We supply small laboratory equipment to clinics, vets and teaching labs. They want to separate blood, urine and cell suspensions at the bench, so we need a small bench centrifuge with a display.

1. Volume: 3,000 a year.
2. It spins six capped 15 ml conical tubes at once: 16.9 mm across, 120 mm long with cap, 22 mm cone, caps up to 23.5 mm, up to 25 g each when full. It must also run tubes of 3 to 5 ml (13 mm across) and of 1.5 to 2 ml (11 mm across).
3. At least 2,300 × g at the tip of a 15 ml tube.
4. With the lid shut, at most 270 mm wide, 340 mm deep and 200 mm high over controls and mains socket. At most 5.5 kg without tubes and loose accessories.
5. Speed and time are set and shown at the front. The rotor can be seen with the lid shut.
6. It runs only with the lid locked, and the lid stays locked until the rotor stands, also in a power cut. The lock holds a 50 N pull at the lid's front edge. Without power, staff can still free the tubes with a simple tool.
7. The lid shuts with one hand and at most 20 N, opens at least 100 degrees and stays open.
8. Opposite tubes may differ by 1 g without the machine creeping on a smooth bench. Worse imbalance stops the run, and the rotor never touches its surroundings.
9. A burst rotor stays inside. IEC 61010-1 and IEC 61010-2-020 apply.
10. 90 ml spilled round the rotor must not reach motor or electrics. Surfaces are wiped with detergent or 70% ethanol. The rotor comes out for washing with one hand tool.
11. 100 to 240 V through an IEC 60320 C14 inlet, in rooms of 5 to 40 °C.
12. We assemble in house and have a general machine and sheet-metal shop. Regular suppliers cover castings, extrusions, plastic and rubber mouldings, printed parts, pressings, springs, plating, electronics and catalogue parts.

# The design

**What the tubes demand**

The tube's length and the 270 mm width decide the rotor. I choose 5,000 rpm, which is 524 rad/s. With the sample's tip at 93 mm radius that gives 524² × 0.093 / 9.81 = 2,600 × g.

A full tube has its mass centre about 55 mm up from the tip, 62 mm from the axis. It pulls outward with 0.025 kg × 0.062 m × 524² = 425 N. One gram of difference between opposite tubes makes a turning force of 17 N.

**Four choices that shape the machine**

| Choice | Option | Result |
|---|---|---|
| Tubes | Swinging out level | Six caps need 20 mm radius at the centre; with 120 mm of tube they sweep 281 mm. Too wide |
| | Fixed, 25° from upright | Tip at 73 mm: only 2,040 × g at 5,000 rpm |
| | Fixed, 45° | 14 mm more on each side: about 269 mm wide, no room left |
| | **Fixed, 36°** | 2,600 × g in 240 mm |
| Motor | Wholly below the rotor | At least 34 mm taller: 210 mm. Too high |
| | **Inside the rotor's hollow** | 176 mm |
| Motor mounting | Rigid | 17 N sideways against about 16 N of grip (53 N weight, friction 0.3): it creeps once the feet lose their suction |
| | **Floating on rubber** | Little force reaches the base |
| Lid lock | Solenoid holds it shut | A power cut frees the lid over a turning rotor |
| | **Spring holds, solenoid releases** | Locked without power |

**A rotor that hangs round its motor**

The rotor is a hollow cone of 98.3 mm radius. Its skirt ends 45.5 mm above the bench, while the motor's top is at 80 mm. The chamber floor therefore rises as a hill between them.

The tops of the tubes crowd at the centre. With the pocket mouths at 46 mm radius, 23.5 mm caps clear each other by about 1 mm. The pockets narrow to 17.2 mm for the 16.9 mm tube.

At the rim the speed is 51 m/s, so the material's own weight makes a hoop stress of 1,130 kg/m³ × 51² = 3 MPa. Tube loads add bending, most of all with only two tubes in. Six webs, 2.4 mm thick at the skirt's edge and thicker above, one from the hub to each pocket, keep the cone round. I estimate 25 MPa at the worst corners, against a breaking stress of about 80 MPa for coupled glass-filled polypropylene at room temperature. Motor heat, creep and repeated starts lower that strength, so the stress must still be compared with fatigue data for the warm material. A spin test, warm and with many starts, must confirm it.

A brass hub is moulded in. A cone on the shaft's end centres it, a 3 mm cross pin drives it and one M5 screw holds it. If the hub is set down across the pin it stands 7 mm high, and the screw ends 0.6 mm short of the shaft. A wrongly seated rotor cannot be screwed down.

If the rotor bursts, 2.5 mm of ABS can't be trusted to stop it. A ring of 1.5 mm steel, 0.47 kg, therefore hugs the chamber wall from outside, from 44 mm above the bench to just under the deck. At 2 mm it would weigh 0.63 kg and take the machine over 5.5 kg. Rotor and six full tubes are 0.5 kg; all of it at the rim's speed would carry 0.5 × 51² / 2 = 650 J. Stretched evenly by 10%, the ring takes about 60 cm³ × 200 MPa × 0.1 = 1,200 J. That sum doesn't cover a piece that strikes one spot. At the back the deck slopes down and the ring ends at 87 mm, below the tubes' mass centres at 94 mm, so the lid must hold there too, and its lock is worked out only for a 50 N pull.

**Sway, and where it stops**

The motor sits on a 15 mm steel plate of 1.35 kg, on three rubber mounts. The same plate in aluminium would weigh 0.47 kg; here the mass is wanted. Plate and motor together are 1.9 kg, so 1 g at 62 mm moves them about 0.03 mm at full speed. At an estimated 16 N/mm sideways, the mounts pass on about 0.5 N in that direction.

The price is two critical speeds inside the working range, estimated near 650 and 1,600 rpm. An accelerometer on the plate cuts the drive when the sway grows. Three posts stop the plate after 1.5 mm sideways, 1.3 mm down or 0.7 mm up. The rotor has 2.9 mm to the chamber wall and 4 mm to its floor. With sway and tilt together, I estimate that 0.4 mm remains in the lower corner. Moulding tolerances aren't in that figure and must be added up; if they use it up, the posts need less play or the chamber more room.

**A lid locked by a spring**

A hooked tongue on the lid pushes a pawl aside and the pawl snaps over it, with 2.2 mm of overlap and 1 mm of play. The tongue presses one switch and a pin on the pawl presses another. Both must close to enable the drive.

The solenoid gives 8 N at the start of its stroke against 4.7 N from the spring. The spring has risen to 7.7 N when the hook comes free, so the margin there comes from the solenoid's pull growing as its gap closes. Its size must be read from the maker's curve for a hot coil. The plunger's tail ends in a keyhole in the base, where a thin hook can pull it down. That release also works on a coasting rotor, so it is kept out of easy reach. It also needs a label telling staff to wait until the rotor stands, which isn't in the model yet.

At 50 N of lid pull, the tongue bends at 50 × 3.9 / 21 = 9 MPa. The pawl's neck sees about 36 MPa and the 4 mm pivot 50 × 11 / 6.3 = 88 MPa. These three are below yield, which is about 60 MPa for PC, 205 MPa for 304 and 235 MPa for S235. The bracket's foot would see about 100 MPa if its whole length shared the load, but the pawl stands 19 mm behind the nearer screw, so the foot's rear end carries more. That needs a pull test.

A spring lifts the lid and a rotary damper slows it. At 115° the lid's weight lies behind the hinge and keeps it open.

**Keeping spills below the hill**

The floor round the hill is a ring from 78 to 101 mm radius, so 90 ml stands about 6 mm deep and wets the rotor's edge. The hill rises 28.5 mm and carries a 6 mm collar. A rubber boot closes the gap from the collar to the motor. Drips through the latch slot meet sealed switches and a drain in the base.

**Pieces and processes at 3,000 a year**

| Pieces | Material | Process | What it asks of the shape |
|---|---|---|---|
| Housing | ABS V0 | Injection moulding | Walls 2.5 to 3 mm, draft, slides for panel and back |
| Lid | PC | Injection moulding, polished | Even 3 mm dome, slide for the barb |
| Rotor | PP-GF30 | Moulded over the hub | Loose pins for the leaning pockets, 0.5° draft |
| Adapters; knob | PP medical; ABS | Injection moulding | Even walls |
| Hub | Brass C360 | Turning, slot milled | Groove that holds it endways in the plastic |
| Base | Steel DC01, 3 mm | Laser blank, pressed, zinc plated | Sloped walls, wide radii |
| Burst ring | Steel DC01, 1.5 mm | Laser blank, rolled, butt welded, zinc plated | 1° cone to fit the chamber wall's draft; curved top edge cut in the flat |
| Motor plate, lock bracket; pawl | S235; stainless 304 | Laser; bracket bent | Small holes drilled |
| Hinge rod | 42CrMo4 | Drawn rod, turned and milled | Flat for the damper |
| Stop posts; pawl pivot | 11SMnPb30; S235 | Turning | Plain shoulders |
| Lid and pawl springs | Spring steel | Coiling | Legs; seated ends |
| Feet; boot | NBR; EPDM | Rubber moulding | Thin lips |
| Overlay; window | PC | Die cut; overlay embossed | Shallow key domes |
| Boards | FR4 | Etched and soldered | Wide power tracks |

**Bought parts**

The main ones are the 24 V, 50 W brushless motor with its shaft finished to order, potted 65 W supply, mounts, accelerometer, damper, solenoid, sealed switches, display, encoder, keys, fused C14 inlet, mains switch, pins, clips and screws.

**Order of assembly**

1. Fit standoffs, feet, drive board, supply and earth lead to the base.
2. Join motor, plate, mounts and sensor; lower them over the stop posts and screw down.
3. Build the lock on its bracket and screw it to the base.
4. Glue the burst ring round the chamber wall from below. Fit panel, inlet and switch to the housing, connect the leads, lower it and screw it from below.
5. Fit boot and rotor, then hang the lid with spring, damper and rod.

**Check against the brief**

| Need | Verdict |
|---|---|
| 3,000 a year | Met: processes chosen for it |
| Six 15 ml tubes; smaller tubes | Met: 17.2 mm pockets; adapters with 12 and 13.2 mm bores |
| 2,300 × g | Met: 2,600 |
| 270 × 340 × 200 mm; 5.5 kg | Size met: 240 × 309 × 176 mm. Weight is 5.4 kg with the steel ring, which leaves only 0.1 kg spare: to be weighed |
| Settings shown, rotor visible | Met: display, knob and four keys; transparent lid |
| Runs only when locked | Met: two switches in series |
| Locked until standstill | Spring lock met; electronic block on the solenoid to be tested |
| 50 N pull | Tongue, pawl and pivot met by calculation; the bracket's foot is to be tested |
| Release without power | Met, from under the base |
| Closing at 20 N or less | To be tested; estimated 11 to 15 N at the crown |
| Opens 100° and stays | Met: 115° |
| No creeping, imbalance stop, no contact | To be tested; the 0.4 mm corner is the weak spot |
| Burst rotor contained; IEC 61010 | Not met yet. A steel ring stands round the chamber wall, but no calculation shows that it stops a piece striking one spot, or that the lid holds what flies over it. Before release, the blow on ring, lid, lock and hinge must be worked out and whatever falls short made stronger; then a burst test must show that they keep the rotor in. Insulation, earthing and single faults are still to be assessed to IEC 61010 |
| 90 ml spill | Met at rest; to be tested with the rotor turning |
| Wiping with detergent or ethanol | To be tested on lid and housing |
| Rotor removable | Met: one M5 socket screw |
| Mains range and C14 inlet | Met |
| 5 to 40 °C | To be tested: motor heat leaves through the plate and floor vents |

design.py (build123d, millimetres) builds the pieces and their assembly, and ends with product, the parts list, where each made piece names the folder of its shop programs. Its other words: bodies: what moves as one, the first standing still; joins: how the copies of a body hold; joints: a tree, each at 0 in the pose drawn; after: joints that move first; holds_by: the pair that keeps a setting, or hand, or load; stops: copies that meet at the end of a range; loops: pins that close a linkage; couples: gears, screws, belts and cables; followers: pushed along until they touch; springs: their two ends; cables: drawn only; order: each copy with the way it comes from, and how far; show: about six seconds of the product at work; along: threaded on before the wire is fixed; beside: lies by the product; yearly: how many are made in a year; spec: the ratings, loads, sizes and flows of such a product. Part 1 of 2:

FILE: design.py
"""Low-speed bench centrifuge for six 15 ml tubes."""
from functools import cache
from itertools import accumulate
from math import atan, cos, degrees, dist, radians, sin, sqrt, tan

from build123d import *


UP = (Align.CENTER, Align.CENTER, Align.MIN)
DOWN = (Align.CENTER, Align.CENTER, Align.MAX)
SIDES = (-1, 1)

# Housing. The rotor's axis is x = y = 0, and the panel faces -y.
WALL, DRAFT, SKIRT_DRAFT = 2.8, 1, 2
SKIRT_Z, BACK_Y = 27, 132
STATIONS = [  # half the egg from the nose back: skirt x, y; height of the crease; shoulder x, y, z
    (0, -170, 37, 0, -162.5, 62), (40, -163, 41, 32, -156, 73), (70, -142, 55, 56, -136, 100),
    (93, -108, 76, 79, -104, 113), (112, -60, 92, 102, -57, 123), (120, -5, 94, 112, -5, 125),
    (110, 52, 84, 102, 48, 117), (84, 98, 73, 79, 92, 103), (46, 127, 68, 44, 122, 90), (0, 138, 68, 0, 133, 85)]
DECK_R, DECK_CENTRE = 300, (-20, -179)  # the top is an arc, seen from the side
BROW_R, CREASE_R, SHOULDER_R = 24, 6, 3
BOWL_R, BOWL_RIM_Z, BOWL_WALL = 102.5, 121, 2.5
BOWL_FLOOR_Z, COLLAR_R, COLLAR_Z, COLLAR_H, BOOT_R = 41.5, 41, 76, 6, 28
HILL_FOOT, HILL_TOP = 78, 53  # the hill's flank clears the supply's plug and the swaying motor plate
HILL_R, INSIDE_R = 6, WALL / 2  # foot and top of the hill over the motor; inside corners between walls
BURST_T, BURST_Z, BURST_GAP = 1.5, 44, 3  # steel ring round the bowl: thickness, lower edge, distance below the deck's skin
POSTS = [(x * 70, y * 50) for x in SIDES for y in SIDES]
SLOT_Y, SLOT_SIZE = -111.75, (21, 7.5)
BADGE_Y, BADGE_SIZE = -123, (46, 8.5)
INLET_AT, INLET_HOLE = (-15, 49), (27, 31)  # IEC 60320 C14 with fuse drawer
INLET_TABS = (-7, 0, 7)  # neutral, earth, fused live; the leads are soldered on, sleeved and turned aside
ROCKER_AT, ROCKER_HOLE, ROCKER_SWING = (19, 49), (13, 19), 24
ROCKER_STEM, ROCKER_AXLE, ROCKER_PLUNGER = (4, 7), (1.8, 12), (2.5, 4.5)  # diameter, length
ROCKER_SPRING = 0.35, 2.4, 5.5  # wire, outside, fitted length
BLADE_Z, BLADE_SLOPE, BLADE_SIZE = -8, 20, (4, 6.6, 0.5)  # the crest under the rocker's axle, and its flanks
BLADE_DROP = BLADE_SIZE[1] / 2 * tan(radians(BLADE_SLOPE))
# From the axle to the tip of the plunger, which the spring presses on a flank of the blade
ROCKER_REACH = (-BLADE_Z * cos(radians(BLADE_SLOPE)) - ROCKER_PLUNGER[0] / 2) / cos(radians(BLADE_SLOPE + ROCKER_SWING / 2)) + ROCKER_PLUNGER[0] / 2

# Panel, in its own plane: the origin is the middle of the display, on the floor of the recess
PANEL_TILT, PANEL_WALL, RECESS = 55, 3, 1.2
PANEL = Plane(Location((0, -142.5, 85), (PANEL_TILT, 0, 0)))
OVERLAY_EDGE = (50.5, 13), (31, -18), -30.3  # top corner, where the flank meets the chin, lowest y
OVERLAY_R, OVERLAY_T, EMBOSS, KNOB_HOLE = 6, 0.01 * IN, 0.55, 8
DISPLAY_SIZE, WINDOW_SIZE, WINDOW_T = (49, 19), (55, 23), 1
KEYS = [(-36, 0, 12), (36, 0, 12), (-18, -18, 9), (18, -18, 9)]  # door, start, two programs: x, y, diameter
KEY_H, KEY_TRAVEL, ENCODER_H, KNOB_PUSH = 9.5, 0.25, 20, 0.5
KNOB_AT, KNOB_D, KNOB_H, KNOB_GAP, FLUTES = (0, -22), 25, 10.5, 2.5, 24
KNOB_BOSS_D, KNOB_RING_H, KNOB_ROOTS = 9, 4, (0.8, 1)  # roots: inside radii at boss and grip
PANEL_SCREWS = [(x * 32, y) for x in SIDES for y in (8.5, -10)]  # they stay in the housing as studs; the board comes off from inside
BOARD_T, PANEL_STANDOFF, PANEL_HOLE, PANEL_SINK, STANDOFF_D = 1.6, 6, 2.7, 5.7, 4.2
PANEL_BOARD_Z, PANEL_PLUG = -PANEL_WALL - PANEL_STANDOFF - BOARD_T, (21, 0)
PANEL_BOARD_EDGE = [(44, 14), (44, -12), (24, -31), (-24, -31), (-44, -12), (-44, 14)]

# Lid and hinge
DOME_R, DOME_Z, LID_WALL = 128, 47.5, 3
GUARD_R, GUARD_Z = 99, 117
HINGE_Y, HINGE_Z, LID_OPEN = 120, 93, 115
ROD_D, ROD_PLAY, ROD_GRIP, STOP_L = 4, 0.1, 0.02, 9
ROD_FLAT, DAMPER_X, DAMPER_R, DAMPER_CORE = 3.5, (-19.7, -2.7), 4.6, 6.5  # the rod turns with the lid, and its flat drives the damper
DAMPER_RIBS, DAMPER_RIB_W, DAMPER_RIB_PITCH = 3, 1.6, 6
KNUCKLE_R, KNUCKLE_X, CHEEK, POCKET_R = 6.7, 26, 6, 4.8
LUG_R, LUG_X, LUG_W, RIB, GUSSET_SLOPE = 5.5, 26.4, 13, 4.2, 44
LUG_UNDER = 235  # where the lug's round underside ends, from +y toward +z
TONGUE_W, TONGUE_Y, TONGUE_T, TONGUE_Z = 16, -112, 2.8, 88.5
BARB, BARB_Z = 2.5, 94
RAMP, LID_AJAR = 45, 2  # lead-in of barb and hook, from the upright; the lid's angle once they are clear of each other
COIL_WIRE, COIL_R, COIL_PITCH, COIL_X = 1.4, 3.8, 1.47, -1.5
COIL_LEG, DECK_LEG_ANGLE, LID_LEG_ANGLE = 16, 159.5, 153  # from +y toward +z
COIL_ANGLE = 13 * 360 + 180 + LID_LEG_ANGLE - DECK_LEG_ANGLE
LID_LEG_X = COIL_X + COIL_PITCH * COIL_ANGLE / 360

# Rotor, one moulding with its pockets
PLACES, POCKET_TILT, MOUTH, LEAD_IN = 6, 36, (46, 115.5), 0.8
POCKET_D, POCKET_DEPTH, POCKET_CONE, POCKET_TIP = 17.2, 82, 22, 4.8  # "tube 15 hole", for 17 x 120 conical tubes
POCKET_WALL, POCKET_FLOOR, BORE_DRAFT = 2, 5, 0.5  # the skirt's edge cuts the floor level
MOUTH_R = POCKET_D / 2 + (POCKET_DEPTH - POCKET_CONE - LEAD_IN) * tan(radians(BORE_DRAFT))
ROTOR_WALL, DISH_Z, DISH_REACH = 3, 108.5, 13
ROTOR_R, ROTOR_Z, ROTOR_KNEE, ROTOR_BAND = 98.3, 45.5, (91, 73.5), 7  # the skirt follows the pockets' cones and shuts in their tips
WEB_T, WEB_EDGE = 2.4, [(13, 92.5), (20, 86), (42, 86), (52, 81), (81, ROTOR_Z)]  # r, z of the webs' free edge
RIB_LEAN, RIB_KNEE_R, HUB_WALL = 1.7, 10, 3  # draft and bend of the wall round a pocket; wall round the hub
RIDGE_R, ROOT_R, WEB_ROOT_R = 2, ROTOR_WALL / 2, 0.8  # inside corners: under the rim, at pockets and boss, along the webs
BOSS_D, BOSS_BORE, BOSS_Z = 20.5, 13.5, 120
HUB_D, HUB_Z, HUB_H, HUB_WEB, SHAFT_D = 16, 84, 26, 4, 10
HUB_GROOVE, DRIVE_SLOT = (13, 12, 15), (3.2, 7.5)  # diameter, from, to; width, depth
SEAT_D, SEAT_H, SEAT_GAP, HUB_CHAMFER = 7.5, 5, 0.6, 1.5  # the shaft ends in a cone that centres the hub
SHAFT_Z, PIN_Z = HUB_Z + HUB_H - HUB_WEB - SEAT_GAP, HUB_Z + DRIVE_SLOT[1] - 2
ADAPTERS = {"Short adapter": (12, 35), "Long adapter": (13.2, 60)}  # bore and depth, for 1.5 to 2 ml and for 3 to 5 ml tubes
ADAPTER_PLAY, ADAPTER_HEAD, ADAPTER_FLOOR = 0.15, (20, 5), 2.5  # head: diameter, height over the pocket's mouth

# Base and drive
BASE_T, BASE_Z, PAN_SIZE, PAN_Y, PAN_R, PAN_SLOPE = 3, 12, (160, 218), -3, 42, 25
FLOOR_Z, FLANGE_Z = BASE_Z + BASE_T, SKIRT_Z + BASE_T
FEET = [(x * 55, y) for x in SIDES for y in (-97, 79)]
FOOT_D, FOOT_NECK, FOOT_HEAD_Z = 35, 21, 8.5
# A heavy plate on close-set mounts puts the critical speeds near 650 and 1600 rpm, a third of top speed, and cools the motor
MOUNT_H, MOUNT_STUD, MOUNT_NUT, MOUNT_R, MOTOR_SCREW_R = 15, 10, 5.5, 28, 26
PLATE_T, PLATE_R, PLATE_W, MOTOR_D, MOTOR_H, MOTOR_BOSS = 15, 65, 104, 70, 35, (22, 3)
PLATE_Z = FLOOR_Z + MOUNT_H
MOTOR_Z = PLATE_Z + PLATE_T
# Three posts stop the plate before the rotor can reach the bowl; the sensor on the plate cuts the drive before that
STOP_R, STOP_FOOT, STOP_STEM, STOP_BORE, STOP_SWAY, STOP_DROP, STOP_RISE = 48, 15, 8, 5.5, 1.5, 1.3, 0.7
MOUNTS, MOTOR_SCREWS, STOPS = ([(r * cos(radians(a)), r * sin(radians(a))) for a in range(first, 360, 120)]
                               for r, first in ((MOUNT_R, 60), (MOTOR_SCREW_R, 0), (STOP_R, 0)))
STOP_SHOULDER, STOP_H, STOP_WASHER = MOUNT_H - STOP_DROP, MOUNT_H + PLATE_T + STOP_RISE, (5.3, 15, 1.2)
SENSOR_X, SENSOR_SIZE, SENSOR_EAR = -47, (14, 12, 6), 2
SENSOR_SCREWS = [(SENSOR_X, y * 10) for y in SIDES]
SUPPLY_Y, SUPPLY_SIZE = 78, (100, 44, 22)  # potted; it is cooled through the base
SUPPLY_SCREWS = [(x * 30, SUPPLY_Y) for x in SIDES]
DRIVE_Y, DRIVE_SIZE, DRIVE_STANDOFF = -80, (120, 46), 10
DRIVE_Z = BASE_Z + DRIVE_STANDOFF
DRIVE_SCREWS = [(x * 43, y * 18) for x in SIDES for y in SIDES]
PLUGS = {"supply": (30, 18.5), "motor": (12, 18.5), "hall": (-24, 18.5), "sensor": (-53.5, 18.5),
         "solenoid": (-32, -18.5), "lid switch": (-22, -18.5), "panel": (0, -18.5)}
EARTH_AT, DRAIN_AT = (-62, 0), (0, -102)
VENTS, VENT_SIZE = [(x * at, y * 28) for x in SIDES for y in SIDES for at in (42, 52, 62)], (30, 5)
SOUND_HOLES = [(x, y) for x in (-40, -28, -16) for y in (-134, -146)]

# Lid lock
LOCK_X, BRACKET_X, LOCK_T = -4.5, 6.5, 2
PIVOT, PIVOT_D, LATCH_PLAY = (-113, 73), 4, 1
SOLENOID_Y, SOLENOID_Z, SOLENOID_H, PLUNGER_D, STROKE, CLIP_Z = -129, 33, 26, 8, 3, 67
PAWL_SWING = degrees(atan(STROKE / (PIVOT[0] - SOLENOID_Y)))
SOLENOID_SCREWS = [(SOLENOID_Y, SOLENOID_Z + SOLENOID_H / 2 + z * 6) for z in SIDES]
RELEASE_D, RELEASE_SLOT = 8, (3.5, 14)  # the keyhole round the plunger's tail; slot: width, reach toward the nose
# Two switches in series enable the drive: the tongue presses one, and a pin on the pawl the other, once the hook is 1.2 over the barb
SWITCH_SIZE, SWITCH_HOLES, BUTTON_Y, BUTTON_FREE, BUTTON_STROKE = (6.2, 12.8, 8), [(y * 3.25, -6.5) for y in SIDES], 3.2, 4.4, 3.3
LID_PRESS, LOCK_PRESS, PAWL_PIN, PAWL_PIN_SIZE = 2.8, 1.6, (-112.5, 55), (3, 20)
LID_SWITCH_AT = Pos(BRACKET_X - SWITCH_SIZE[0] / 2, TONGUE_Y + TONGUE_T / 2 - BUTTON_Y, TONGUE_Z + LID_PRESS - BUTTON_FREE)
LOCK_SWITCH_AT = Pos(BRACKET_X + LOCK_T + SWITCH_SIZE[0] / 2, PAWL_PIN[0] - PAWL_PIN_SIZE[0] / 2 + LOCK_PRESS - BUTTON_FREE,
                     PAWL_PIN[1] - BUTTON_Y) * Rot(-90, 0, 180)
SWITCH_SCREWS = [tuple((place * Pos(0, *hole)).position)[1:] for place in (LID_SWITCH_AT, LOCK_SWITCH_AT) for hole in SWITCH_HOLES]
BRACKET_EDGE = [(-153, FLANGE_Z + 2 * LOCK_T), (-153, 42), (-122, 86), (-106.5, 86), (-106.5, 66), (-116, 60), (-116, 45), (-125.5, FLANGE_Z + 2 * LOCK_T)]
BRACKET_FOOT, BRACKET_SCREWS = 26, [(20, -132), (20, -146)]
COLLAR_D, PIVOT_GROOVE = 7, (3.2, 0.65)  # for a DIN 6799 3.2 clip
COLLAR_L, JOURNAL_L, RIVET_HEAD = BRACKET_X - LOCK_X - LOCK_T / 2 - 0.1, LOCK_T + 0.2, (6, 1)
RETURN_WIRE, RETURN_D, RETURN_FREE, RETURN_L = 0.8, 10.4, 10.5, CLIP_Z - SOLENOID_Z - SOLENOID_H
SWITCH_WASHER = (2.2, 5, 0.3)
LOCK_WASHERS = {3: (3.2, 5.5, 0.45), 4: (4.3, 7, 0.5)}  # serrated, by thread: bore, outside, thickness

BASE_THREADS = [(5, FEET + STOPS), (4, [*BRACKET_SCREWS, EARTH_AT])]
BASE_SEATS = [(x, DRIVE_Y + y) for x, y in DRIVE_SCREWS]
BASE_HOLES = [(4.5, POSTS + MOUNTS), (3.4, SUPPLY_SCREWS), (6, [DRAIN_AT]), (8, SOUND_HOLES), (RELEASE_D, [(LOCK_X, SOLENOID_Y)])]
PLATE_THREADS, PLATE_HOLES = [(4, MOUNTS), (3, SENSOR_SCREWS)], [(4.5, MOTOR_SCREWS), (STOP_STEM + 2 * STOP_SWAY, STOPS)]


def polar(r, angle, origin=(0, 0)):
    return origin[0] + r * cos(radians(angle)), origin[1] + r * sin(radians(angle))


def egg(rows, inset=0.0):
    """A closed curve through a row (x, y, z, lean) at each station and its mirror image, drawn in by inset + lean."""
    def whole(half):
        return [*half[:0:-1], *((-x, *rest) for x, *rest in half[:-1])]
    plan, rows = whole([s[:2] for s in STATIONS]), whole(rows)
    run = [0, *accumulate(map(dist, plan, plan[1:] + plan[:1]))]
    inward = [Vector(b[1] - a[1], a[0] - b[0]).normalized() for a, b in zip(rows[-1:] + rows, rows[1:] + rows[:1])]
    points = [Vector(row[:3]) + way * (inset + row[3]) for row, way in zip(rows, inward)]
    return Wire([Edge.make_spline(points, periodic=True, parameters=run)])


def skirt_line(inset=0.0):
    return egg([(x, y, SKIRT_Z, 0) for x, y, *_ in STATIONS], inset)


def back_plane(inset=0.0):
    return Plane(Location((0, BACK_Y - inset, SKIRT_Z), (DRAFT - 90, 0, 0)))


@cache
def housing_body(inset=0.0):
    """The housing's solid form: skirt, scooped band, arched deck, panel face and flat back."""
    crease = [(x, y, z, (z - SKIRT_Z) * tan(radians(SKIRT_DRAFT))) for x, y, z, *_ in STATIONS]
    shoulder = [(*s[3:], 0) for s in STATIONS]
    cap = [(*s[3:5], 140, 0) for s in STATIONS]
    with BuildPart() as body:
        add(Solid.make_loft([skirt_line(inset), *(egg(rows, inset) for rows in (crease, shoulder, cap))], ruled=True))
        if not inset:
            fillet(body.edges().filter_by(lambda e: e.is_closed).sort_by(Axis.Z)[1], CREASE_R)
        with BuildPart(mode=Mode.INTERSECT) as side:
            with BuildSketch(Plane.YZ), Locations(DECK_CENTRE):
                Circle(DECK_R - inset)
            extrude(amount=150, both=True)
            split(bisect_by=PANEL.offset(RECESS - inset * (RECESS + PANEL_WALL) / WALL), keep=Keep.BOTTOM)
            fillet(side.edges().filter_by(Axis.X).filter_by(lambda e: e.center().Z > SKIRT_Z), BROW_R - 3 * inset)
        if not inset:
            fillet([e for e in body.edges(Select.NEW) if e.center().Z > SKIRT_Z + 1], SHOULDER_R)
        split(bisect_by=back_plane(inset), keep=Keep.BOTTOM)
    return body.part


@cache
def bowl(grow=0.0):
    """The room that the rotor turns in, with the hill that covers the motor."""
    r, floor, collar = BOWL_R + grow, BOWL_FLOOR_Z - grow, COLLAR_R + BOWL_WALL - grow
    wall = [(r + (z - BOWL_RIM_Z) * tan(radians(DRAFT)), z) for z in (130, floor)]
    hill = [(HILL_FOOT - grow / 2, floor), (HILL_TOP - grow / 2, COLLAR_Z - COLLAR_H - grow), (collar, COLLAR_Z - COLLAR_H - grow)]
    rounds = [(wall[1], 3 + grow), (hill[0], HILL_R + grow), (hill[1], HILL_R - grow)]
    if not grow:  # the collar's underside stays square for the boot's bead
        rounds.append((hill[2], INSIDE_R))
    with BuildPart() as room:
        with BuildSketch(Plane.XZ) as section:
            Polygon((0, 130), *wall, *hill, (collar - 0.1, COLLAR_Z), (0, COLLAR_Z), align=None)
            for corner, radius in rounds:
                fillet(section.vertices().sort_by_distance(corner)[0], radius)
        revolve(axis=Axis.Z)
    return room.part


def deck_plane(y):
    """Tangent to the deck on its centre line."""
    normal = Vector(0, y - DECK_CENTRE[0], sqrt(DECK_R**2 - (y - DECK_CENTRE[0]) ** 2))
    return Plane(Vector(0, *DECK_CENTRE) + normal, (1, 0, 0), normal)


def overlay_outline(grow=0.0):
    with BuildSketch() as shape:
        with BuildLine():
            (corner_x, top), (chin_x, chin_y), bottom = OVERLAY_EDGE
            chin = ThreePointArc((-chin_x, chin_y), (0, bottom), (chin_x, chin_y))
            mirror(TangentArc(chin @ 1, (corner_x, top), tangent=chin % 1), Plane.YZ)
            Line((corner_x, top), (-corner_x, top))
        make_face()
        fillet(shape.vertices().group_by(Axis.Y)[-1], OVERLAY_R)
        if grow:
            offset(amount=grow)
    return shape.sketch


def spring_pocket():
    """The room under the knuckle's hood, open to the back, with a way out for each leg of the lid spring."""
    half = KNUCKLE_X - CHEEK
    with BuildPart() as pocket:
        with BuildSketch(Plane.YZ), Locations((HINGE_Y, HINGE_Z)):
            Circle(POCKET_R)
            Polygon((-POCKET_R, 0), (-POCKET_R, -15), (15, -15), (15, 8), (2.5, 8), (2.5, POCKET_R), (0, POCKET_R), (0, 0), align=None)
        extrude(amount=half, both=True)
        for x, width, top in ((COIL_X, 2.6, 3), (half - 1.6, 3.2, 8)):
            with Locations((x, HINGE_Y, HINGE_Z + top)):
                Box(width, 16, 20, align=DOWN)
    return pocket.part


def rear_cutouts():
    with BuildPart() as holes:
        with BuildSketch(back_plane(WALL)):
            for (x, z), size in ((INLET_AT, INLET_HOLE), (ROCKER_AT, ROCKER_HOLE)):
                with Locations((x, SKIRT_Z - z)):
                    Rectangle(*size)
        extrude(amount=WALL + 1)
    return holes.part


def hinge_bore(d, start, end):
    return Solid.make_cylinder(d / 2, end - start, Plane.YZ.offset(start).shift_origin((start, HINGE_Y, HINGE_Z)))


def make_housing(drilled=True):
    body, inside = housing_body(), housing_body(WALL) - bowl(BOWL_WALL)
    with BuildPart() as room:  # the deck's underside is rounded into the skin, the back and the bowl
        add(inside)
        brow, ceiling = room.faces().filter_by(GeomType.CYLINDER).sort_by(SortBy.AREA)
        fillet(ceiling.edges() - brow.edges(), INSIDE_R)
    with BuildPart() as knuckle:
        with BuildSketch(Plane.YZ), Locations((HINGE_Y, HINGE_Z)):
            Circle(KNUCKLE_R)
            Trapezoid(2 * KNUCKLE_R + 0.5, 12, 88.8, align=(Align.CENTER, Align.MAX))
        extrude(amount=KNUCKLE_X, both=True)
        add(spring_pocket(), mode=Mode.SUBTRACT)
        # Level ribs under the damper take its torque both ways
        with BuildSketch(Plane.XY.offset(HINGE_Z - DAMPER_R)), Locations((sum(DAMPER_X) / 2, HINGE_Y)):
            with GridLocations(DAMPER_RIB_PITCH, 0, DAMPER_RIBS, 1):
                Trapezoid(DAMPER_RIB_W, 2 * POCKET_R, 90 - DRAFT)
        extrude(amount=-2 * WALL)
        # The open lid's gussets lie on two stop ribs
        lean = 180 - GUSSET_SLOPE - LID_OPEN
        heel = polar(LUG_R, lean - 90, (HINGE_Y, HINGE_Z))
        with BuildSketch(Plane.YZ.offset(KNUCKLE_X)):
            toe = polar(STOP_L, lean, heel)
            Polygon(polar(2, lean, heel), (heel[0], 81), (toe[0] + 0.4, 68), toe, align=None)
        mirror(extrude(amount=RIB + 0.4), Plane.YZ)
    with BuildPart() as housing:
        add(body)
        add(knuckle.part)
        add(room.part, mode=Mode.SUBTRACT)
        add(bowl(), mode=Mode.SUBTRACT)
        with Locations([(x, y, BOWL_FLOOR_Z - 1) for x, y in POSTS]):
            Cone(4.2, 4.6, BOWL_FLOOR_Z - 1 - FLOOR_Z, align=DOWN)
        fillet(housing.edges(Select.NEW), INSIDE_R / 2)
        with Locations([(x, y, FLOOR_Z) for x, y in POSTS]):
            Cone(1.7, 1.5, BOWL_FLOOR_Z - BOWL_WALL - FLOOR_Z, align=UP, mode=Mode.SUBTRACT)
        # Latch slot and badge recess
        with BuildSketch(Plane.XY.offset(100)), Locations((0, SLOT_Y)):
            RectangleRounded(*SLOT_SIZE, 0.8)
        extrude(amount=12, mode=Mode.SUBTRACT)
        with BuildSketch(deck_plane(BADGE_Y).offset(-0.4)):
            SlotOverall(*BADGE_SIZE)
        extrude(amount=1, taper=-30, mode=Mode.SUBTRACT)
        # Panel: the recess flares for a slide, and the openings under the overlay run along y
        with BuildSketch(PANEL):
            add(overlay_outline(0.3))
        extrude(amount=2 * RECESS, taper=PANEL_TILT - 92, mode=Mode.SUBTRACT)
        with BuildSketch(PANEL), Locations((0, -0.35)):
            Rectangle(WINDOW_SIZE[0] + 0.4, WINDOW_SIZE[1] + 1.1)
        extrude(amount=WINDOW_T / sin(radians(PANEL_TILT)), dir=(0, 1, 0), mode=Mode.SUBTRACT)
        with BuildSketch(PANEL):
            with Locations((0, -1)):
                Rectangle(DISPLAY_SIZE[0] + 2, DISPLAY_SIZE[1] + 2.2)
            with Locations([(x, y - 0.5) for x, y, _ in KEYS] + [(KNOB_AT[0], KNOB_AT[1] - 1)]):
                Circle(5.5)
        extrude(amount=PANEL_WALL / sin(radians(PANEL_TILT)), dir=(0, 1, 0), mode=Mode.SUBTRACT)
        if drilled:
            with Locations(PANEL), Locations(PANEL_SCREWS):
                CounterSinkHole(PANEL_HOLE / 2, PANEL_SINK / 2, PANEL_WALL, 90)
            add(hinge_bore(ROD_D + ROD_PLAY, -KNUCKLE_X, KNUCKLE_X), mode=Mode.SUBTRACT)
        add(rear_cutouts(), mode=Mode.SUBTRACT)
    return housing.part


def ball(r):
    return Solid.make_sphere(r, Plane((0, 0, DOME_Z), (0, 1, 0), (0, 0, 1)), angle1=0)


def deck(inset=0.0):
    """All that lies under the deck's arc, or with an inset deeper."""
    return Solid.make_cylinder(DECK_R - inset, 400, Plane((-200, *DECK_CENTRE), (0, 0, -1), (1, 0, 0)))


def make_burst_ring():
    """It fits the draft of the bowl's outside from below, and its top follows the deck."""
    below = deck(WALL + BURST_GAP)
    wall = [(BOWL_R + BOWL_WALL + (z - BOWL_RIM_Z) * tan(radians(DRAFT)), z) for z in (BOWL_RIM_Z, BURST_Z)]
    with BuildPart() as ring:
        with BuildSketch(Plane.XZ):
            Polygon(*wall, *((r + BURST_T, z) for r, z in wall[::-1]), align=None)
        revolve(axis=Axis.Z)
        add(below, mode=Mode.INTERSECT)
    return ring.part


def lid_notch():
    """Clears the knuckle; a slit in it seats the spring's leg."""
    with BuildPart() as notch:
        with BuildSketch(Plane.YZ), Locations((HINGE_Y, HINGE_Z)):
            Circle(KNUCKLE_R + 0.8)
            Rectangle(2 * KNUCKLE_R + 1.6, 10, align=(Align.CENTER, Align.MAX))
        extrude(amount=LUG_X, both=True)
        with BuildSketch(Plane.YZ.offset(LID_LEG_X)), Locations((HINGE_Y, HINGE_Z)):
            top = polar(COIL_R + COIL_WIRE / 2, LID_LEG_ANGLE - 90)
            Polygon(top, polar(20, LID_LEG_ANGLE, top), (-16, -5), (0, -5), align=None)
        extrude(amount=1.3, both=True)
    return notch.part


def make_lid():
    outside, inside, below, notch = ball(DOME_R), ball(DOME_R - LID_WALL), deck(), lid_notch()
    pin = HINGE_Y, HINGE_Z
    heel = polar(LUG_R, 90 - GUSSET_SLOPE, pin)
    with BuildPart() as lug:
        with BuildSketch(Plane.YZ.offset(LUG_X)):
            Polygon(pin, heel, polar(40, 180 - GUSSET_SLOPE, heel), (HINGE_Y - 24, HINGE_Z), align=None)
        extrude(amount=LUG_W)
        with BuildSketch(Plane.XZ), Locations((LUG_X + LUG_W / 2, HINGE_Z)):  # leaves two gussets
            Trapezoid(LUG_W - 2 * RIB, 40, 90.6, align=(Align.CENTER, Align.MIN))
        extrude(amount=2 * HINGE_Y, both=True, mode=Mode.SUBTRACT)
        with BuildSketch(Plane.YZ.offset(LUG_X)), Locations(pin):
            Circle(LUG_R)
            Polygon((0, 0), polar(LUG_R, LUG_UNDER), (-14, 0), (-14, 1.5), (0, 1.5), align=None)
        extrude(amount=LUG_W)
        with BuildSketch(Plane.XZ), Locations((LUG_X + LUG_W, HINGE_Z)):  # draft
            Polygon((0, 0), (0, 40), (-0.4, 40), align=None)
        extrude(amount=2 * HINGE_Y, both=True, mode=Mode.SUBTRACT)
    with BuildPart() as lid:
        add(outside)
        with Locations((0, HINGE_Y, HINGE_Z)):  # room for the rim to swing
            Box(DOME_R, 9, 10, align=DOWN, mode=Mode.SUBTRACT)
        add([lug.part, lug.part.mirror(Plane.YZ)])
        add([inside, below], mode=Mode.SUBTRACT)
        with BuildSketch(Plane.XZ):  # guard ring
            Polygon((GUARD_R - 2, GUARD_Z), (GUARD_R, GUARD_Z), (GUARD_R + 0.2, 126), (GUARD_R - 2.3, 129), align=None)
        revolve(axis=Axis.Z)
        with BuildSketch(Plane.YZ):  # hooked tongue
            back, ramp = TONGUE_Y + TONGUE_T, (BARB + 0.3) / tan(radians(RAMP))
            Polygon((back, 111), (TONGUE_Y, 108), (TONGUE_Y, BARB_Z), (TONGUE_Y - BARB, BARB_Z), (TONGUE_Y - BARB, TONGUE_Z + ramp),
                    (TONGUE_Y + 0.3, TONGUE_Z), (back - 0.3, TONGUE_Z), align=None)
        extrude(amount=TONGUE_W / 2, both=True)
        with BuildSketch(Plane.XY.offset(103)), Locations((0, TONGUE_Y + 0.9)):  # its root
            Rectangle(SLOT_SIZE[0] - 1.5, TONGUE_T + 1.4)
        extrude(amount=6.5)
        add(notch, mode=Mode.SUBTRACT)
        add([hinge_bore(ROD_D + ROD_PLAY, -LUG_X - LUG_W, -LUG_X), hinge_bore(ROD_D - ROD_GRIP, LUG_X, LUG_X + LUG_W)], mode=Mode.SUBTRACT)
    return lid.part


def pocket_plane(angle):
    """On a pocket's mouth, with z up the tube's axis and x outward."""
    return Plane(Rot(Z=angle) * Pos(MOUTH[0], 0, MOUTH[1]) * Rot(Y=-POCKET_TILT))


def pocket_planes():
    return [pocket_plane(30 + k * 360 / PLACES) for k in range(PLACES)]


def pocket_pin():
    """The room for a tube, with its lead-in; z = 0 is the mouth."""
    with BuildPart() as pin:
        with BuildSketch(Plane.XZ) as section:
            Polygon((0, -POCKET_DEPTH), (POCKET_TIP / 2, -POCKET_DEPTH), (POCKET_D / 2, POCKET_CONE - POCKET_DEPTH), (MOUTH_R, -LEAD_IN),
                    (MOUTH_R + 2 * LEAD_IN, LEAD_IN), (0, LEAD_IN), align=None)
            fillet(section.vertices().sort_by_distance((POCKET_TIP / 2, -POCKET_DEPTH))[0], 1)
        revolve(axis=Axis.Z)
    return pin.part


def pocket_rib():
    """The wall round a pocket: round below, and rising from there into the cone"""
    mouth, knee = pocket_plane(0), POCKET_DEPTH - POCKET_CONE + 1
    with BuildPart() as rib:
        for r, depth in ((POCKET_TIP / 2, POCKET_DEPTH + POCKET_FLOOR), (POCKET_D / 2, knee), (MOUTH_R, 0)):
            with BuildSketch(mouth.offset(-depth)):
                with BuildLine():
                    arc = CenterArc((0, 0), r + POCKET_WALL, 90 + RIB_LEAN, 180 - 2 * RIB_LEAN)
                    Polyline(arc @ 1, arc @ 1 + (arc % 1) * 20, arc @ 0 - (arc % 0) * 20, arc @ 0)
                make_face()
        loft(ruled=True)
        fillet(rib.edges().filter_by_position(Axis(mouth.origin, -mouth.z_dir), knee - 1, knee + 1).sort_by(Axis.Z)[:-1], RIB_KNEE_R)
    return rib.part


@cache
def rotor_form(inset=0.0):
    """The rotor's solid cone with its dished top, or with an inset its inside, which runs on below the skirt."""
    def corner(out, up):
        return polar(up, 90 + POCKET_TILT, polar(out, POCKET_TILT, MOUTH))
    r, floor = ROTOR_R - inset, DISH_Z - inset
    rim, mouth, knee = corner(DISH_REACH - inset, -inset), corner(0, -inset), polar(-inset, 28, ROTOR_KNEE)
    foot = mouth[0] - (mouth[1] - floor) / tan(radians(POCKET_TILT)), floor
    hem = (r + 0.1, ROTOR_Z - ROTOR_BAND) if inset else (r, ROTOR_Z)
    with BuildPart() as form:
        with BuildSketch(Plane.XZ) as section:
            Polygon((0, hem[1]), hem, (r - 0.1, ROTOR_Z + ROTOR_BAND - inset / 6), knee, rim, foot, (0, floor), align=None)
            fillet(section.vertices().sort_by(Axis.X)[-3:-1], 10 - inset)
            fillet(section.vertices().sort_by(Axis.Y)[-1], RIDGE_R if inset else 1.8)
            if inset:
                fillet(section.vertices().sort_by_distance(foot)[0], 1)
        revolve(axis=Axis.Z)
    return form.part


def hub_outline():
    d, low, high = HUB_GROOVE
    with BuildPart() as hub:
        Cylinder(HUB_D / 2, HUB_H, align=UP)
        with BuildSketch(Plane.XY.offset(low)):
            Circle(HUB_D)
            Circle(d / 2, mode=Mode.SUBTRACT)
        extrude(amount=high - low, mode=Mode.SUBTRACT)
    return hub.part


def rotor_hollow():
    """One pocket's share of the room under the cone, with rounded roots at hub, pocket and web"""
    def roots(edges):
        return edges.filter_by(lambda e: e.center().Z > ROTOR_Z + 0.1 and abs(e.center().Z - WEB_EDGE[0][1]) > 0.1)
    hollow, rib = rotor_form(ROTOR_WALL), pocket_rib()
    with BuildPart() as web:  # a web from the hub to each pocket keeps the cone round when only two tubes are in
        with BuildSketch(Plane.YZ), Locations((0, ROTOR_Z)):
            Trapezoid(WEB_T, BOSS_Z + 5 - ROTOR_Z, 90.5, align=(Align.CENTER, Align.MIN))
        extrude(amount=ROTOR_R - 2 * ROTOR_WALL)
        with BuildSketch(Plane.XZ) as arch:
            Polygon((0, ROTOR_Z), *WEB_EDGE[::-1], (0, WEB_EDGE[0][1]), align=None)
            fillet(arch.vertices().group_by(Axis.Y)[-2], 15)
        extrude(amount=5, both=True, mode=Mode.SUBTRACT)
    with BuildPart() as room:
        add(hollow)
        with Locations((0, 0, WEB_EDGE[0][1])):
            Cone(HUB_D / 2 + HUB_WALL, HUB_D / 2 + HUB_WALL + 0.3, DISH_Z - WEB_EDGE[0][1], align=UP, mode=Mode.SUBTRACT)
        fillet(room.edges(Select.NEW), ROOT_R)
        Cylinder(ROTOR_R, 2 * BOSS_Z, 360 / PLACES, align=None, mode=Mode.INTERSECT)
        for wall, radius in ((rib, ROOT_R), (web.part, WEB_ROOT_R)):
            add(Rot(Z=180 / PLACES) * wall, mode=Mode.SUBTRACT)
            fillet(roots(room.edges(Select.NEW)), radius)
    return room.part


def make_rotor():
    form, hollow, hub, pin = rotor_form(), rotor_hollow(), hub_outline(), pocket_pin()
    with BuildPart() as rotor:
        add(form)
        with Locations((0, 0, DISH_Z)):
            Cone(BOSS_D / 2 + 0.1, BOSS_D / 2 - 0.1, BOSS_Z - DISH_Z, align=UP)
        fillet(rotor.edges().filter_by_position(Axis.Z, DISH_Z - 0.1, DISH_Z + 0.1).sort_by(SortBy.LENGTH)[0], ROOT_R)
        with PolarLocations(0, PLACES):
            add(hollow, mode=Mode.SUBTRACT)
        with Locations((0, 0, HUB_Z + HUB_H)):
            Cone(BOSS_BORE / 2 - 0.1, BOSS_BORE / 2 + 0.1, BOSS_Z - HUB_Z - HUB_H, align=UP, mode=Mode.SUBTRACT)
        fillet(rotor.faces().filter_by(Plane.XY).filter_by_position(Axis.Z, BOSS_Z - 0.1, BOSS_Z + 0.1).edges(), 0.8)
        add(Pos(Z=HUB_Z) * hub, mode=Mode.SUBTRACT)
        with Locations(pocket_planes()):
            add(pin, mode=Mode.SUBTRACT)
    return rotor.part


def make_adapter(bore, depth):
    """It hangs in a pocket's lead-in by the cone under its head; z = 0 is its mouth."""
    (head_d, head_h), lean = ADAPTER_HEAD, tan(radians(BORE_DRAFT))
    neck, seat, length = MOUTH_R - ADAPTER_PLAY, -head_h - LEAD_IN - ADAPTER_PLAY, depth + ADAPTER_FLOOR
    mouth = bore / 2 + (depth - bore / 2) * lean
    with BuildPart() as adapter:
        with BuildSketch(Plane.XZ) as section:
            Polygon((0, -length), (neck - (length + seat) * lean, -length), (neck, seat), (head_d / 2, seat + head_d / 2 - neck), (head_d / 2 + 0.1, 0),
                    (mouth + LEAD_IN, 0), (mouth, -LEAD_IN), (bore / 2 * (1 - lean), -depth), (0, -depth), align=None)
            _, outer, _, inner = sorted(section.vertices(), key=lambda v: (round(v.Y, 2), v.X))[:4]
            fillet(inner, bore / 2 - 1)
            fillet(outer, bore / 2 + 1)
        revolve(axis=Axis.Z)
    return adapter.part


def make_knob():
    with BuildPart() as knob:
        Cone(KNOB_D / 2, KNOB_D / 2 - 0.5, KNOB_H, align=UP)
        fillet(knob.edges().sort_by(Axis.Z)[-1], 1)
        with PolarLocations(KNOB_D / 2 + 0.8, FLUTES, 180 / FLUTES):
            Cone(1.4, 1.8, KNOB_H, align=UP, mode=Mode.SUBTRACT)
        with BuildSketch():
            Circle(KNOB_D / 2 - 2.5)
            Circle(KNOB_BOSS_D / 2, mode=Mode.SUBTRACT)
        extrude(amount=KNOB_H - 2, taper=0.6, mode=Mode.SUBTRACT)
        for root, radius in zip(knob.edges(Select.LAST).group_by(Axis.Z)[-1].sort_by(SortBy.LENGTH), KNOB_ROOTS):
            fillet(root, radius)
        with BuildSketch():  # a ring squeezes the slit boss on the shaft
            Rectangle(1, KNOB_BOSS_D + 2)
        extrude(amount=KNOB_H - 3, taper=0.6, mode=Mode.SUBTRACT)
        with BuildSketch():  # for a 6 mm shaft flatted to 4.5
            Circle(2.98)
            split(bisect_by=Plane.YZ.offset(1.48), keep=Keep.BOTTOM)
        extrude(amount=KNOB_H - 2, mode=Mode.SUBTRACT)
        Cone(3.3, 3.1, 2.5, align=UP, mode=Mode.SUBTRACT)
    return knob.part


def key_domes(inset=0.0):
    """The embossed keys, or with an inset the hollows under them."""
    with BuildPart() as domes:
        for x, y, d in KEYS:
            with Locations((x, y, OVERLAY_T - inset)):
                Cone(d / 2 - 0.4 * inset, d / 2 - EMBOSS - 0.4 * inset, EMBOSS, align=UP)
    return domes.part


def overlay_blank():
    with BuildSketch() as blank:
        add(overlay_outline())
        Rectangle(*DISPLAY_SIZE, mode=Mode.SUBTRACT)
        with Locations(KNOB_AT):
            Circle(KNOB_HOLE / 2, mode=Mode.SUBTRACT)
    return blank.sketch


def make_overlay():
    with BuildPart() as overlay:
        extrude(overlay_blank(), OVERLAY_T, dir=(0, 0, 1))
        add(key_domes())
        add(key_domes(OVERLAY_T), mode=Mode.SUBTRACT)
    return overlay.part


def make_foot():
    with BuildPart() as foot:
        with BuildSketch(Plane.XZ):
            with BuildLine():
                r, neck = FOOT_D / 2, FOOT_NECK / 2
                Polyline((r - 1, 0), (r, 0), (r, 1))
                RadiusArc((r, 1), (neck, 9), 9.5)
                Polyline((neck, 9), (neck - 0.1, BASE_Z), (0, BASE_Z), (0, 2.5))
                TangentArc((0, 2.5), (r - 1, 0), tangent=(1, 0))
            make_face()
        revolve(axis=Axis.Z)
        add(FOOT_SCREW * make_hex_screw(), mode=Mode.SUBTRACT)
    return foot.part


def make_window():
    with BuildPart() as window:
        with BuildSketch():
            RectangleRounded(*WINDOW_SIZE, 1)
        extrude(amount=WINDOW_T)
    return window.part


def make_hinge_rod():
    """It is knurled where it sits in the lid's right lug, and flatted from its left end through the damper"""
    half = LUG_X + LUG_W
    with BuildPart() as rod:
        Cylinder(ROD_D / 2, 2 * half, rotation=(0, 90, 0))
        chamfer(rod.edges().filter_by(GeomType.CIRCLE), 0.4)
        with Locations((DAMPER_X[1] + 0.5, 0, ROD_FLAT - ROD_D / 2)):
            Box(half, ROD_D, ROD_D, align=(Align.MAX, Align.CENTER, Align.MIN), mode=Mode.SUBTRACT)
    return rod.part


def spring_legs():
    """Root and tip of the lid spring's two legs, about the hinge."""
    roots = polar(COIL_R, DECK_LEG_ANGLE + 90), polar(COIL_R, LID_LEG_ANGLE - 90)
    return [(Vector(x, *root), Vector(x, *polar(COIL_LEG, angle, root)))
            for x, root, angle in zip((COIL_X, LID_LEG_X), roots, (DECK_LEG_ANGLE, LID_LEG_ANGLE))]


def make_lid_spring():
    legs = spring_legs()
    with BuildPart() as spring:
        with BuildSketch(Plane.YZ.offset(COIL_X - COIL_WIRE / 2 - 0.01)):
            Circle(COIL_R + COIL_WIRE / 2 + 0.01)
            Circle(COIL_R - COIL_WIRE / 2 - 0.01, mode=Mode.SUBTRACT)
        extrude(amount=LID_LEG_X - COIL_X + COIL_WIRE + 0.02)
        for root, tip in legs:
            with Locations(Plane(root, z_dir=tip - root)):
                Cylinder(COIL_WIRE / 2, COIL_LEG, align=UP)
    return spring.part


def make_hub():
    """Its slot is so deep that the screw cannot reach the shaft while the hub stands on the drive pin."""
    outline, r, floor = hub_outline(), SHAFT_D / 2, HUB_H - HUB_WEB
    with BuildPart() as hub:
        add(outline)
        with BuildSketch(Plane.XZ):
            Polygon((0, 0), (r + HUB_CHAMFER, 0), (r, HUB_CHAMFER), (r, floor - SEAT_GAP - SEAT_H), (SEAT_D / 2, floor - SEAT_GAP), (SEAT_D / 2, floor),
                    (2.75, floor), (2.75, HUB_H), (0, HUB_H), align=None)
        revolve(axis=Axis.Z, mode=Mode.SUBTRACT)
        with BuildSketch(Plane.YZ):
            half, depth = DRIVE_SLOT[0] / 2, DRIVE_SLOT[1]
            Polygon((-half - HUB_CHAMFER, 0), (half + HUB_CHAMFER, 0), (half, HUB_CHAMFER), (half, depth), (-half, depth), (-half, HUB_CHAMFER), align=None)
        extrude(amount=HUB_D, both=True, mode=Mode.SUBTRACT)
    return hub.part


def make_boot():
    """Its bead snaps under the bowl's collar, and its lip lies on the motor, lower than the bearing boss; z = 0 is the collar's top."""
    r, under, motor = COLLAR_R, -COLLAR_H - BOWL_WALL, MOTOR_Z + MOTOR_H - COLLAR_Z - 0.6
    with BuildPart() as boot:
        with BuildSketch(Plane.XZ):
            Polygon((r - 1.8, under - 2.5), (r - 0.3, under - 2.5), (r + 0.8, under - 0.6), (r + 0.8, under), (r + 0.3, under), (r + 0.3, 0), (r + 3.5, 0), (r + 3.5, 1.8),
                    (r, 1.8), (r - 2, motor + 2.8), (BOOT_R, motor + 2.8), (BOOT_R, motor), (BOOT_R + 1.5, motor), (BOOT_R + 2.5, motor + 1.2),
                    (r - 3.4, motor + 1.2), (r - 2, 1), align=None)
        revolve(axis=Axis.Z)
    return boot.part


@cache
def pan(lift=0.0):
    """All that lies above the base's underside, or with a lift above its upper side."""
    inset = lift * tan(radians(45 - PAN_SLOPE / 2))
    with BuildPart() as form:
        with BuildSketch(Plane.XY.offset(BASE_Z + lift)), Locations((0, PAN_Y)):
            RectangleRounded(PAN_SIZE[0] - 2 * inset, PAN_SIZE[1] - 2 * inset, PAN_R - inset)
        extrude(amount=SKIRT_Z - BASE_Z, taper=-PAN_SLOPE)
        rim = form.edges().group_by(Axis.Z)[-1]
        with Locations((0, 0, SKIRT_Z + lift)):
            Box(320, 420, 30, align=UP)
        fillet([e for e in form.edges() if any(e.center() == r.center() for r in rim)], 2 * BASE_T + lift)
        fillet(form.edges().group_by(Axis.Z)[0], 3 * BASE_T - lift)
    return form.part


def base_outline():
    with BuildSketch() as outline:
        add(Pos(Z=-SKIRT_Z) * Face(skirt_line(WALL + 0.6)))
        split(bisect_by=Plane.XZ.offset(WALL + 0.6 - BACK_Y))
    return outline.sketch


def make_base():
    under, over, outline = pan(), pan(BASE_T), base_outline()
    with BuildPart() as base:
        add(under)
        add(over, mode=Mode.SUBTRACT)
        extrude(outline, 40, dir=(0, 0, 1), mode=Mode.INTERSECT)
        with BuildSketch():
            for d, places in [*BASE_HOLES, *BASE_THREADS, (STANDOFF_D, BASE_SEATS)]:
                with Locations(places):
                    Circle(d / 2)
            with Locations(VENTS):
                SlotOverall(*VENT_SIZE, rotation=90)
            with Locations((LOCK_X, SOLENOID_Y - RELEASE_SLOT[1] / 2)):
                SlotCenterToCenter(*RELEASE_SLOT[::-1], rotation=90)
        extrude(amount=40, mode=Mode.SUBTRACT)
    return base.part


def make_motor_plate():
    with BuildPart() as plate:
        with BuildSketch() as outline:
            Circle(PLATE_R)
            Rectangle(3 * PLATE_R, PLATE_W, mode=Mode.INTERSECT)
            fillet(outline.vertices().filter_by(lambda v: abs(v.Y) > 1), 10)
            for d, places in PLATE_HOLES + PLATE_THREADS:
                with Locations(places):
                    Circle(d / 2, mode=Mode.SUBTRACT)
        extrude(amount=PLATE_T)
    return plate.part


def make_stop_post():
    with BuildPart() as post:
        Cylinder(STOP_FOOT / 2, STOP_SHOULDER, align=UP)
        Cylinder(STOP_STEM / 2, STOP_H, align=UP)
        Cylinder(STOP_BORE / 2, STOP_H, align=UP, mode=Mode.SUBTRACT)
    return post.part


def make_lock_bracket():
    """Drawn where it stands on the base."""
    (front, bend), (back, _) = BRACKET_EDGE[0], BRACKET_EDGE[-1]
    with BuildPart() as bracket:
        with BuildSketch(Plane.YZ.offset(BRACKET_X)) as upright:
            Polygon(*BRACKET_EDGE[::-1], align=None)
            fillet(upright.vertices().group_by(Axis.Y)[-1], 2)
            for d, places in ((PIVOT_D + 0.1, [PIVOT]), (3.4, SOLENOID_SCREWS), (2, SWITCH_SCREWS)):
                with Locations(places):
                    Circle(d / 2, mode=Mode.SUBTRACT)
        extrude(amount=LOCK_T)
        with BuildSketch(Plane.XZ.offset(-back)), Locations((BRACKET_X + 2 * LOCK_T, bend)):
            Circle(2 * LOCK_T)
            Circle(LOCK_T, mode=Mode.SUBTRACT)
            Rectangle(10, 10, align=Align.MAX, mode=Mode.INTERSECT)
            with Locations((0, -LOCK_T)):
                Rectangle(BRACKET_FOOT - BRACKET_X - 2 * LOCK_T, LOCK_T, align=(Align.MIN, Align.MAX))
        extrude(amount=back - front)
        with Locations([(x, y, FLANGE_Z) for x, y in BRACKET_SCREWS]):
            Cylinder(2.25, LOCK_T, align=UP, mode=Mode.SUBTRACT)
    return bracket.part


def make_pawl():
    """Flat, about its pivot: the hook is up, the forked tail points to -x, and the leg below carries the pin for the lock switch."""
    nose, hook, tail = TONGUE_Y - 0.3 - PIVOT[0], BARB_Z + LATCH_PLAY - PIVOT[1], SOLENOID_Y - PIVOT[0]
    pin, ramp = Vector(PAWL_PIN) - Vector(PIVOT), 3.5 * tan(radians(RAMP))
    with BuildPart() as pawl:
        with BuildSketch() as outline:
            Polygon((0, -3.2), (3.5, 3), (nose - BARB - 0.3, 12), (nose - BARB - 0.3, hook), (nose, hook), (nose, hook + 0.8), (nose - ramp, hook + 4.3),
                    (-7, hook + 4.3), (-8, 3.1), (tail - 2.2, 3.1), (tail - 2.2, -3.2), align=None)
            fillet(outline.vertices().filter_by_position(Axis.X, -8, -7), 2)
            Circle(5)
            SlotCenterPoint(pin / 2, pin, 6.4)
            Circle(PIVOT_D / 2 + 0.1, mode=Mode.SUBTRACT)
            with Locations(pin):
                Circle(PAWL_PIN_SIZE[0] / 2, mode=Mode.SUBTRACT)
            with Locations((tail - 2, 0)):
                SlotOverall(7.5, 2.3, mode=Mode.SUBTRACT)
        extrude(amount=LOCK_T)
    return pawl.part


def make_pawl_pivot(riveted=True):
    """z = 0 is the bracket's face. Before riveting, the head is a longer spigot of the same volume."""
    (head_d, head_h), (groove_d, groove_w) = RIVET_HEAD, PIVOT_GROOVE
    with BuildPart() as pivot:
        Cylinder(COLLAR_D / 2, COLLAR_L, align=UP)
        Cylinder(PIVOT_D / 2, COLLAR_L + JOURNAL_L + 2.2, align=UP)
        Cylinder(PIVOT_D / 2, LOCK_T, align=DOWN)
        with Locations((0, 0, -LOCK_T)):
            if riveted:
                Cylinder(head_d / 2, head_h, align=DOWN)
            else:
                Cylinder(PIVOT_D / 2, head_h * (head_d / PIVOT_D) ** 2, align=DOWN)
        with BuildSketch(Plane.XY.offset(COLLAR_L + JOURNAL_L)):
            Circle(PIVOT_D)
            Circle(groove_d / 2, mode=Mode.SUBTRACT)
        extrude(amount=groove_w, mode=Mode.SUBTRACT)
    return pivot.part


def make_pawl_spring():
    return make_washer(RETURN_D - 2 * RETURN_WIRE, RETURN_D, RETURN_L)

def make_panel_board():
    with BuildPart() as board:
        with BuildSketch():
            Polygon(*PANEL_BOARD_EDGE[::-1], align=None)
            with Locations(PANEL_SCREWS):
                Circle(PANEL_HOLE / 2, mode=Mode.SUBTRACT)
            with Locations(KNOB_AT), GridLocations(0, 11.2, 1, 2):  # for the encoder's tabs
                SlotOverall(2.8, 1.5, mode=Mode.SUBTRACT)
        extrude(amount=BOARD_T)
    return board.part


def make_drive_board():
    with BuildPart() as board:
        with BuildSketch():
            Rectangle(*DRIVE_SIZE)
            with Locations(DRIVE_SCREWS):
                Circle(1.6, mode=Mode.SUBTRACT)
        extrude(amount=BOARD_T)
    return board.part



def make_washer(bore, outside, thick):
    with BuildPart() as ring:
        Cylinder(outside / 2, thick, align=UP)
        Cylinder(bore / 2, thick, align=UP, mode=Mode.SUBTRACT)
    return ring.part


def make_clip(groove, outside, thick):
    with BuildPart() as clip:
        add(make_washer(groove, outside, thick))
        Box(outside, 0.85 * groove, thick, align=(Align.MIN, Align.CENTER, Align.MIN), mode=Mode.SUBTRACT)
    return clip.part


def make_screw(d, length, head_d, head_h):
    with BuildPart() as screw:
        Cylinder(head_d / 2, head_h, align=UP)
        fillet(screw.edges().sort_by(Axis.Z)[-1], head_h / 3)
        Cylinder(d / 2, length, align=DOWN)
    return screw.part


def make_countersunk_screw():
    with BuildPart() as screw:
        Cone(1.25, 2.8, 1.55, align=DOWN)
        Cylinder(1.25, 16, align=DOWN)
    return screw.part


def make_hex_screw():
    with BuildPart() as screw:
        with BuildSketch():
            RegularPolygon(4, 6, major_radius=False)
        extrude(amount=3.5)
        Cylinder(2.5, 10, align=DOWN)
    return screw.part


def make_nut(d, flats, height):
    with BuildPart() as nut:
        with BuildSketch():
            RegularPolygon(flats / 2, 6, major_radius=False, rotation=30)
            Circle(d / 2, mode=Mode.SUBTRACT)
        extrude(amount=height)
    return nut.part


def make_mount():
    """A stud above, a nut below."""
    with BuildPart() as mount:
        Cylinder(7.5, MOUNT_H, align=UP)
        Cylinder(2, MOUNT_H + MOUNT_STUD, align=UP)
        Cylinder(2, MOUNT_NUT, align=UP, mode=Mode.SUBTRACT)
    return mount.part


def make_motor():
    with BuildPart() as motor:
        Cylinder(MOTOR_D / 2, MOTOR_H, align=UP)
        chamfer(motor.edges().sort_by(Axis.Z)[-1], 0.8)
        Cylinder(MOTOR_BOSS[0] / 2, MOTOR_H + MOTOR_BOSS[1], align=UP)
        with Locations((0, 0, 5)):
            Cylinder(SHAFT_D / 2, MOTOR_H, align=UP, mode=Mode.SUBTRACT)
        with Locations(MOTOR_SCREWS):
            Cylinder(2, 8, align=UP, mode=Mode.SUBTRACT)
    return motor.part


def make_motor_shaft():
    """z = 0 is its end. The motor's maker grinds the cone, and drills and taps it, to order."""
    with BuildPart() as shaft:
        Cylinder(SHAFT_D / 2 - 0.015, SHAFT_Z - MOTOR_Z - 5, align=DOWN)
        Cone(SEAT_D / 2 + 10 * (SHAFT_D - SEAT_D), SEAT_D / 2, 20 * SEAT_H, align=DOWN, mode=Mode.INTERSECT)
        Cylinder(2.5, 10, align=DOWN, mode=Mode.SUBTRACT)
        with Locations((0, 0, PIN_Z - SHAFT_Z)):
            Cylinder(1.5, SHAFT_D, rotation=(0, 90, 0), mode=Mode.SUBTRACT)
    return shaft.part


def make_pin(d, length):
    return Cylinder(d / 2, length, align=UP)


def make_sensor():
    with BuildPart() as sensor:
        Box(*SENSOR_SIZE, align=UP)
        with BuildSketch():
            SlotCenterToCenter(dist(*SENSOR_SCREWS), 8, rotation=90)
            with Locations([(0, y) for _, y in SENSOR_SCREWS]):
                Circle(1.6, mode=Mode.SUBTRACT)
        extrude(amount=SENSOR_EAR)
    return sensor.part


def make_damper():
    """Its flat foot lies on the ribs inside the knuckle."""
    below = deck()
    with BuildPart() as damper:
        with BuildSketch(Plane.YZ.offset(DAMPER_X[0])), Locations((HINGE_Y, HINGE_Z)):
            Circle(DAMPER_R)
            with Locations((-POCKET_R, 0)):
                Rectangle(POCKET_R + DAMPER_R, DAMPER_R, align=(Align.MIN, Align.MAX))
            Circle(DAMPER_CORE / 2 + 0.03, mode=Mode.SUBTRACT)
        extrude(amount=DAMPER_X[1] - DAMPER_X[0])
        add(below, mode=Mode.SUBTRACT)
    return damper.part


def make_damper_core():
    with BuildPart() as core:
        with BuildSketch(Plane.YZ.offset(DAMPER_X[0])):
            Circle(DAMPER_CORE / 2)
            with BuildSketch(mode=Mode.SUBTRACT):
                Circle(ROD_D / 2 + 0.02)
                split(bisect_by=Plane.XZ.offset(ROD_D / 2 - ROD_FLAT - 0.02))
        extrude(amount=DAMPER_X[1] - DAMPER_X[0])
    return core.part


def make_solenoid():
    with BuildPart() as solenoid:
        Box(2 * (BRACKET_X - LOCK_X), 25, SOLENOID_H, align=UP)
        Cylinder(1.6, SOLENOID_H, align=UP, mode=Mode.SUBTRACT)
        with Locations((0, 0, 8 - STROKE)):
            Cylinder(PLUNGER_D / 2 + 0.05, SOLENOID_H, align=UP, mode=Mode.SUBTRACT)
        with Locations([(BRACKET_X - LOCK_X, 0, z - SOLENOID_Z) for _, z in SOLENOID_SCREWS]):
            Cylinder(1.5, 10, rotation=(0, 90, 0), mode=Mode.SUBTRACT)
    return solenoid.part


def make_plunger():
    """Its tail rod ends in a button, sunk in the base's keyhole, where only a thin hook pulls it down: the release without power.
    The solenoid's maker cuts fork, groove and tail to order."""
    pin, clip, r = PIVOT[1] - SOLENOID_Z, CLIP_Z - SOLENOID_Z, PLUNGER_D / 2
    with BuildPart() as plunger:
        with BuildSketch(Plane.XZ):
            Polygon((0, -5), (3, -5), (3, -3.8), (1.5, -3.8), (1.5, -1.2), (3, -1.2), (3, 0), (1.5, 0), (1.5, 8), (r, 8), (r, clip), (3, clip),
                    (3, clip + 0.75), (r, clip + 0.75), (r, pin + 3), (0, pin + 3), align=None)
        revolve(axis=Axis.Z)
        with Locations((0, 0, pin)):
            Box(LOCK_T + 1, PLUNGER_D, 9, mode=Mode.SUBTRACT)
            Cylinder(1, 5, rotation=(0, 90, 0))
    return plunger.part


def make_switch():
    """The origin is the middle of its top."""
    with BuildPart() as switch:
        Box(*SWITCH_SIZE, align=DOWN)
        with Locations((0, BUTTON_Y)):
            Box(3, 1.3, 4.5, align=DOWN, mode=Mode.SUBTRACT)
        with Locations([(0, *hole) for hole in SWITCH_HOLES]):
            Cylinder(1.05, SWITCH_SIZE[0], rotation=(0, 90, 0), mode=Mode.SUBTRACT)
        with Locations([(0, y * 5, -SWITCH_SIZE[2]) for y in SIDES]):
            Box(0.9, 0.5, 2.5, align=DOWN)
    return switch.part


def make_switch_button(pressed):
    return Pos(0, BUTTON_Y, BUTTON_FREE - pressed) * Box(2.9, 1.2, 5.6, align=DOWN)
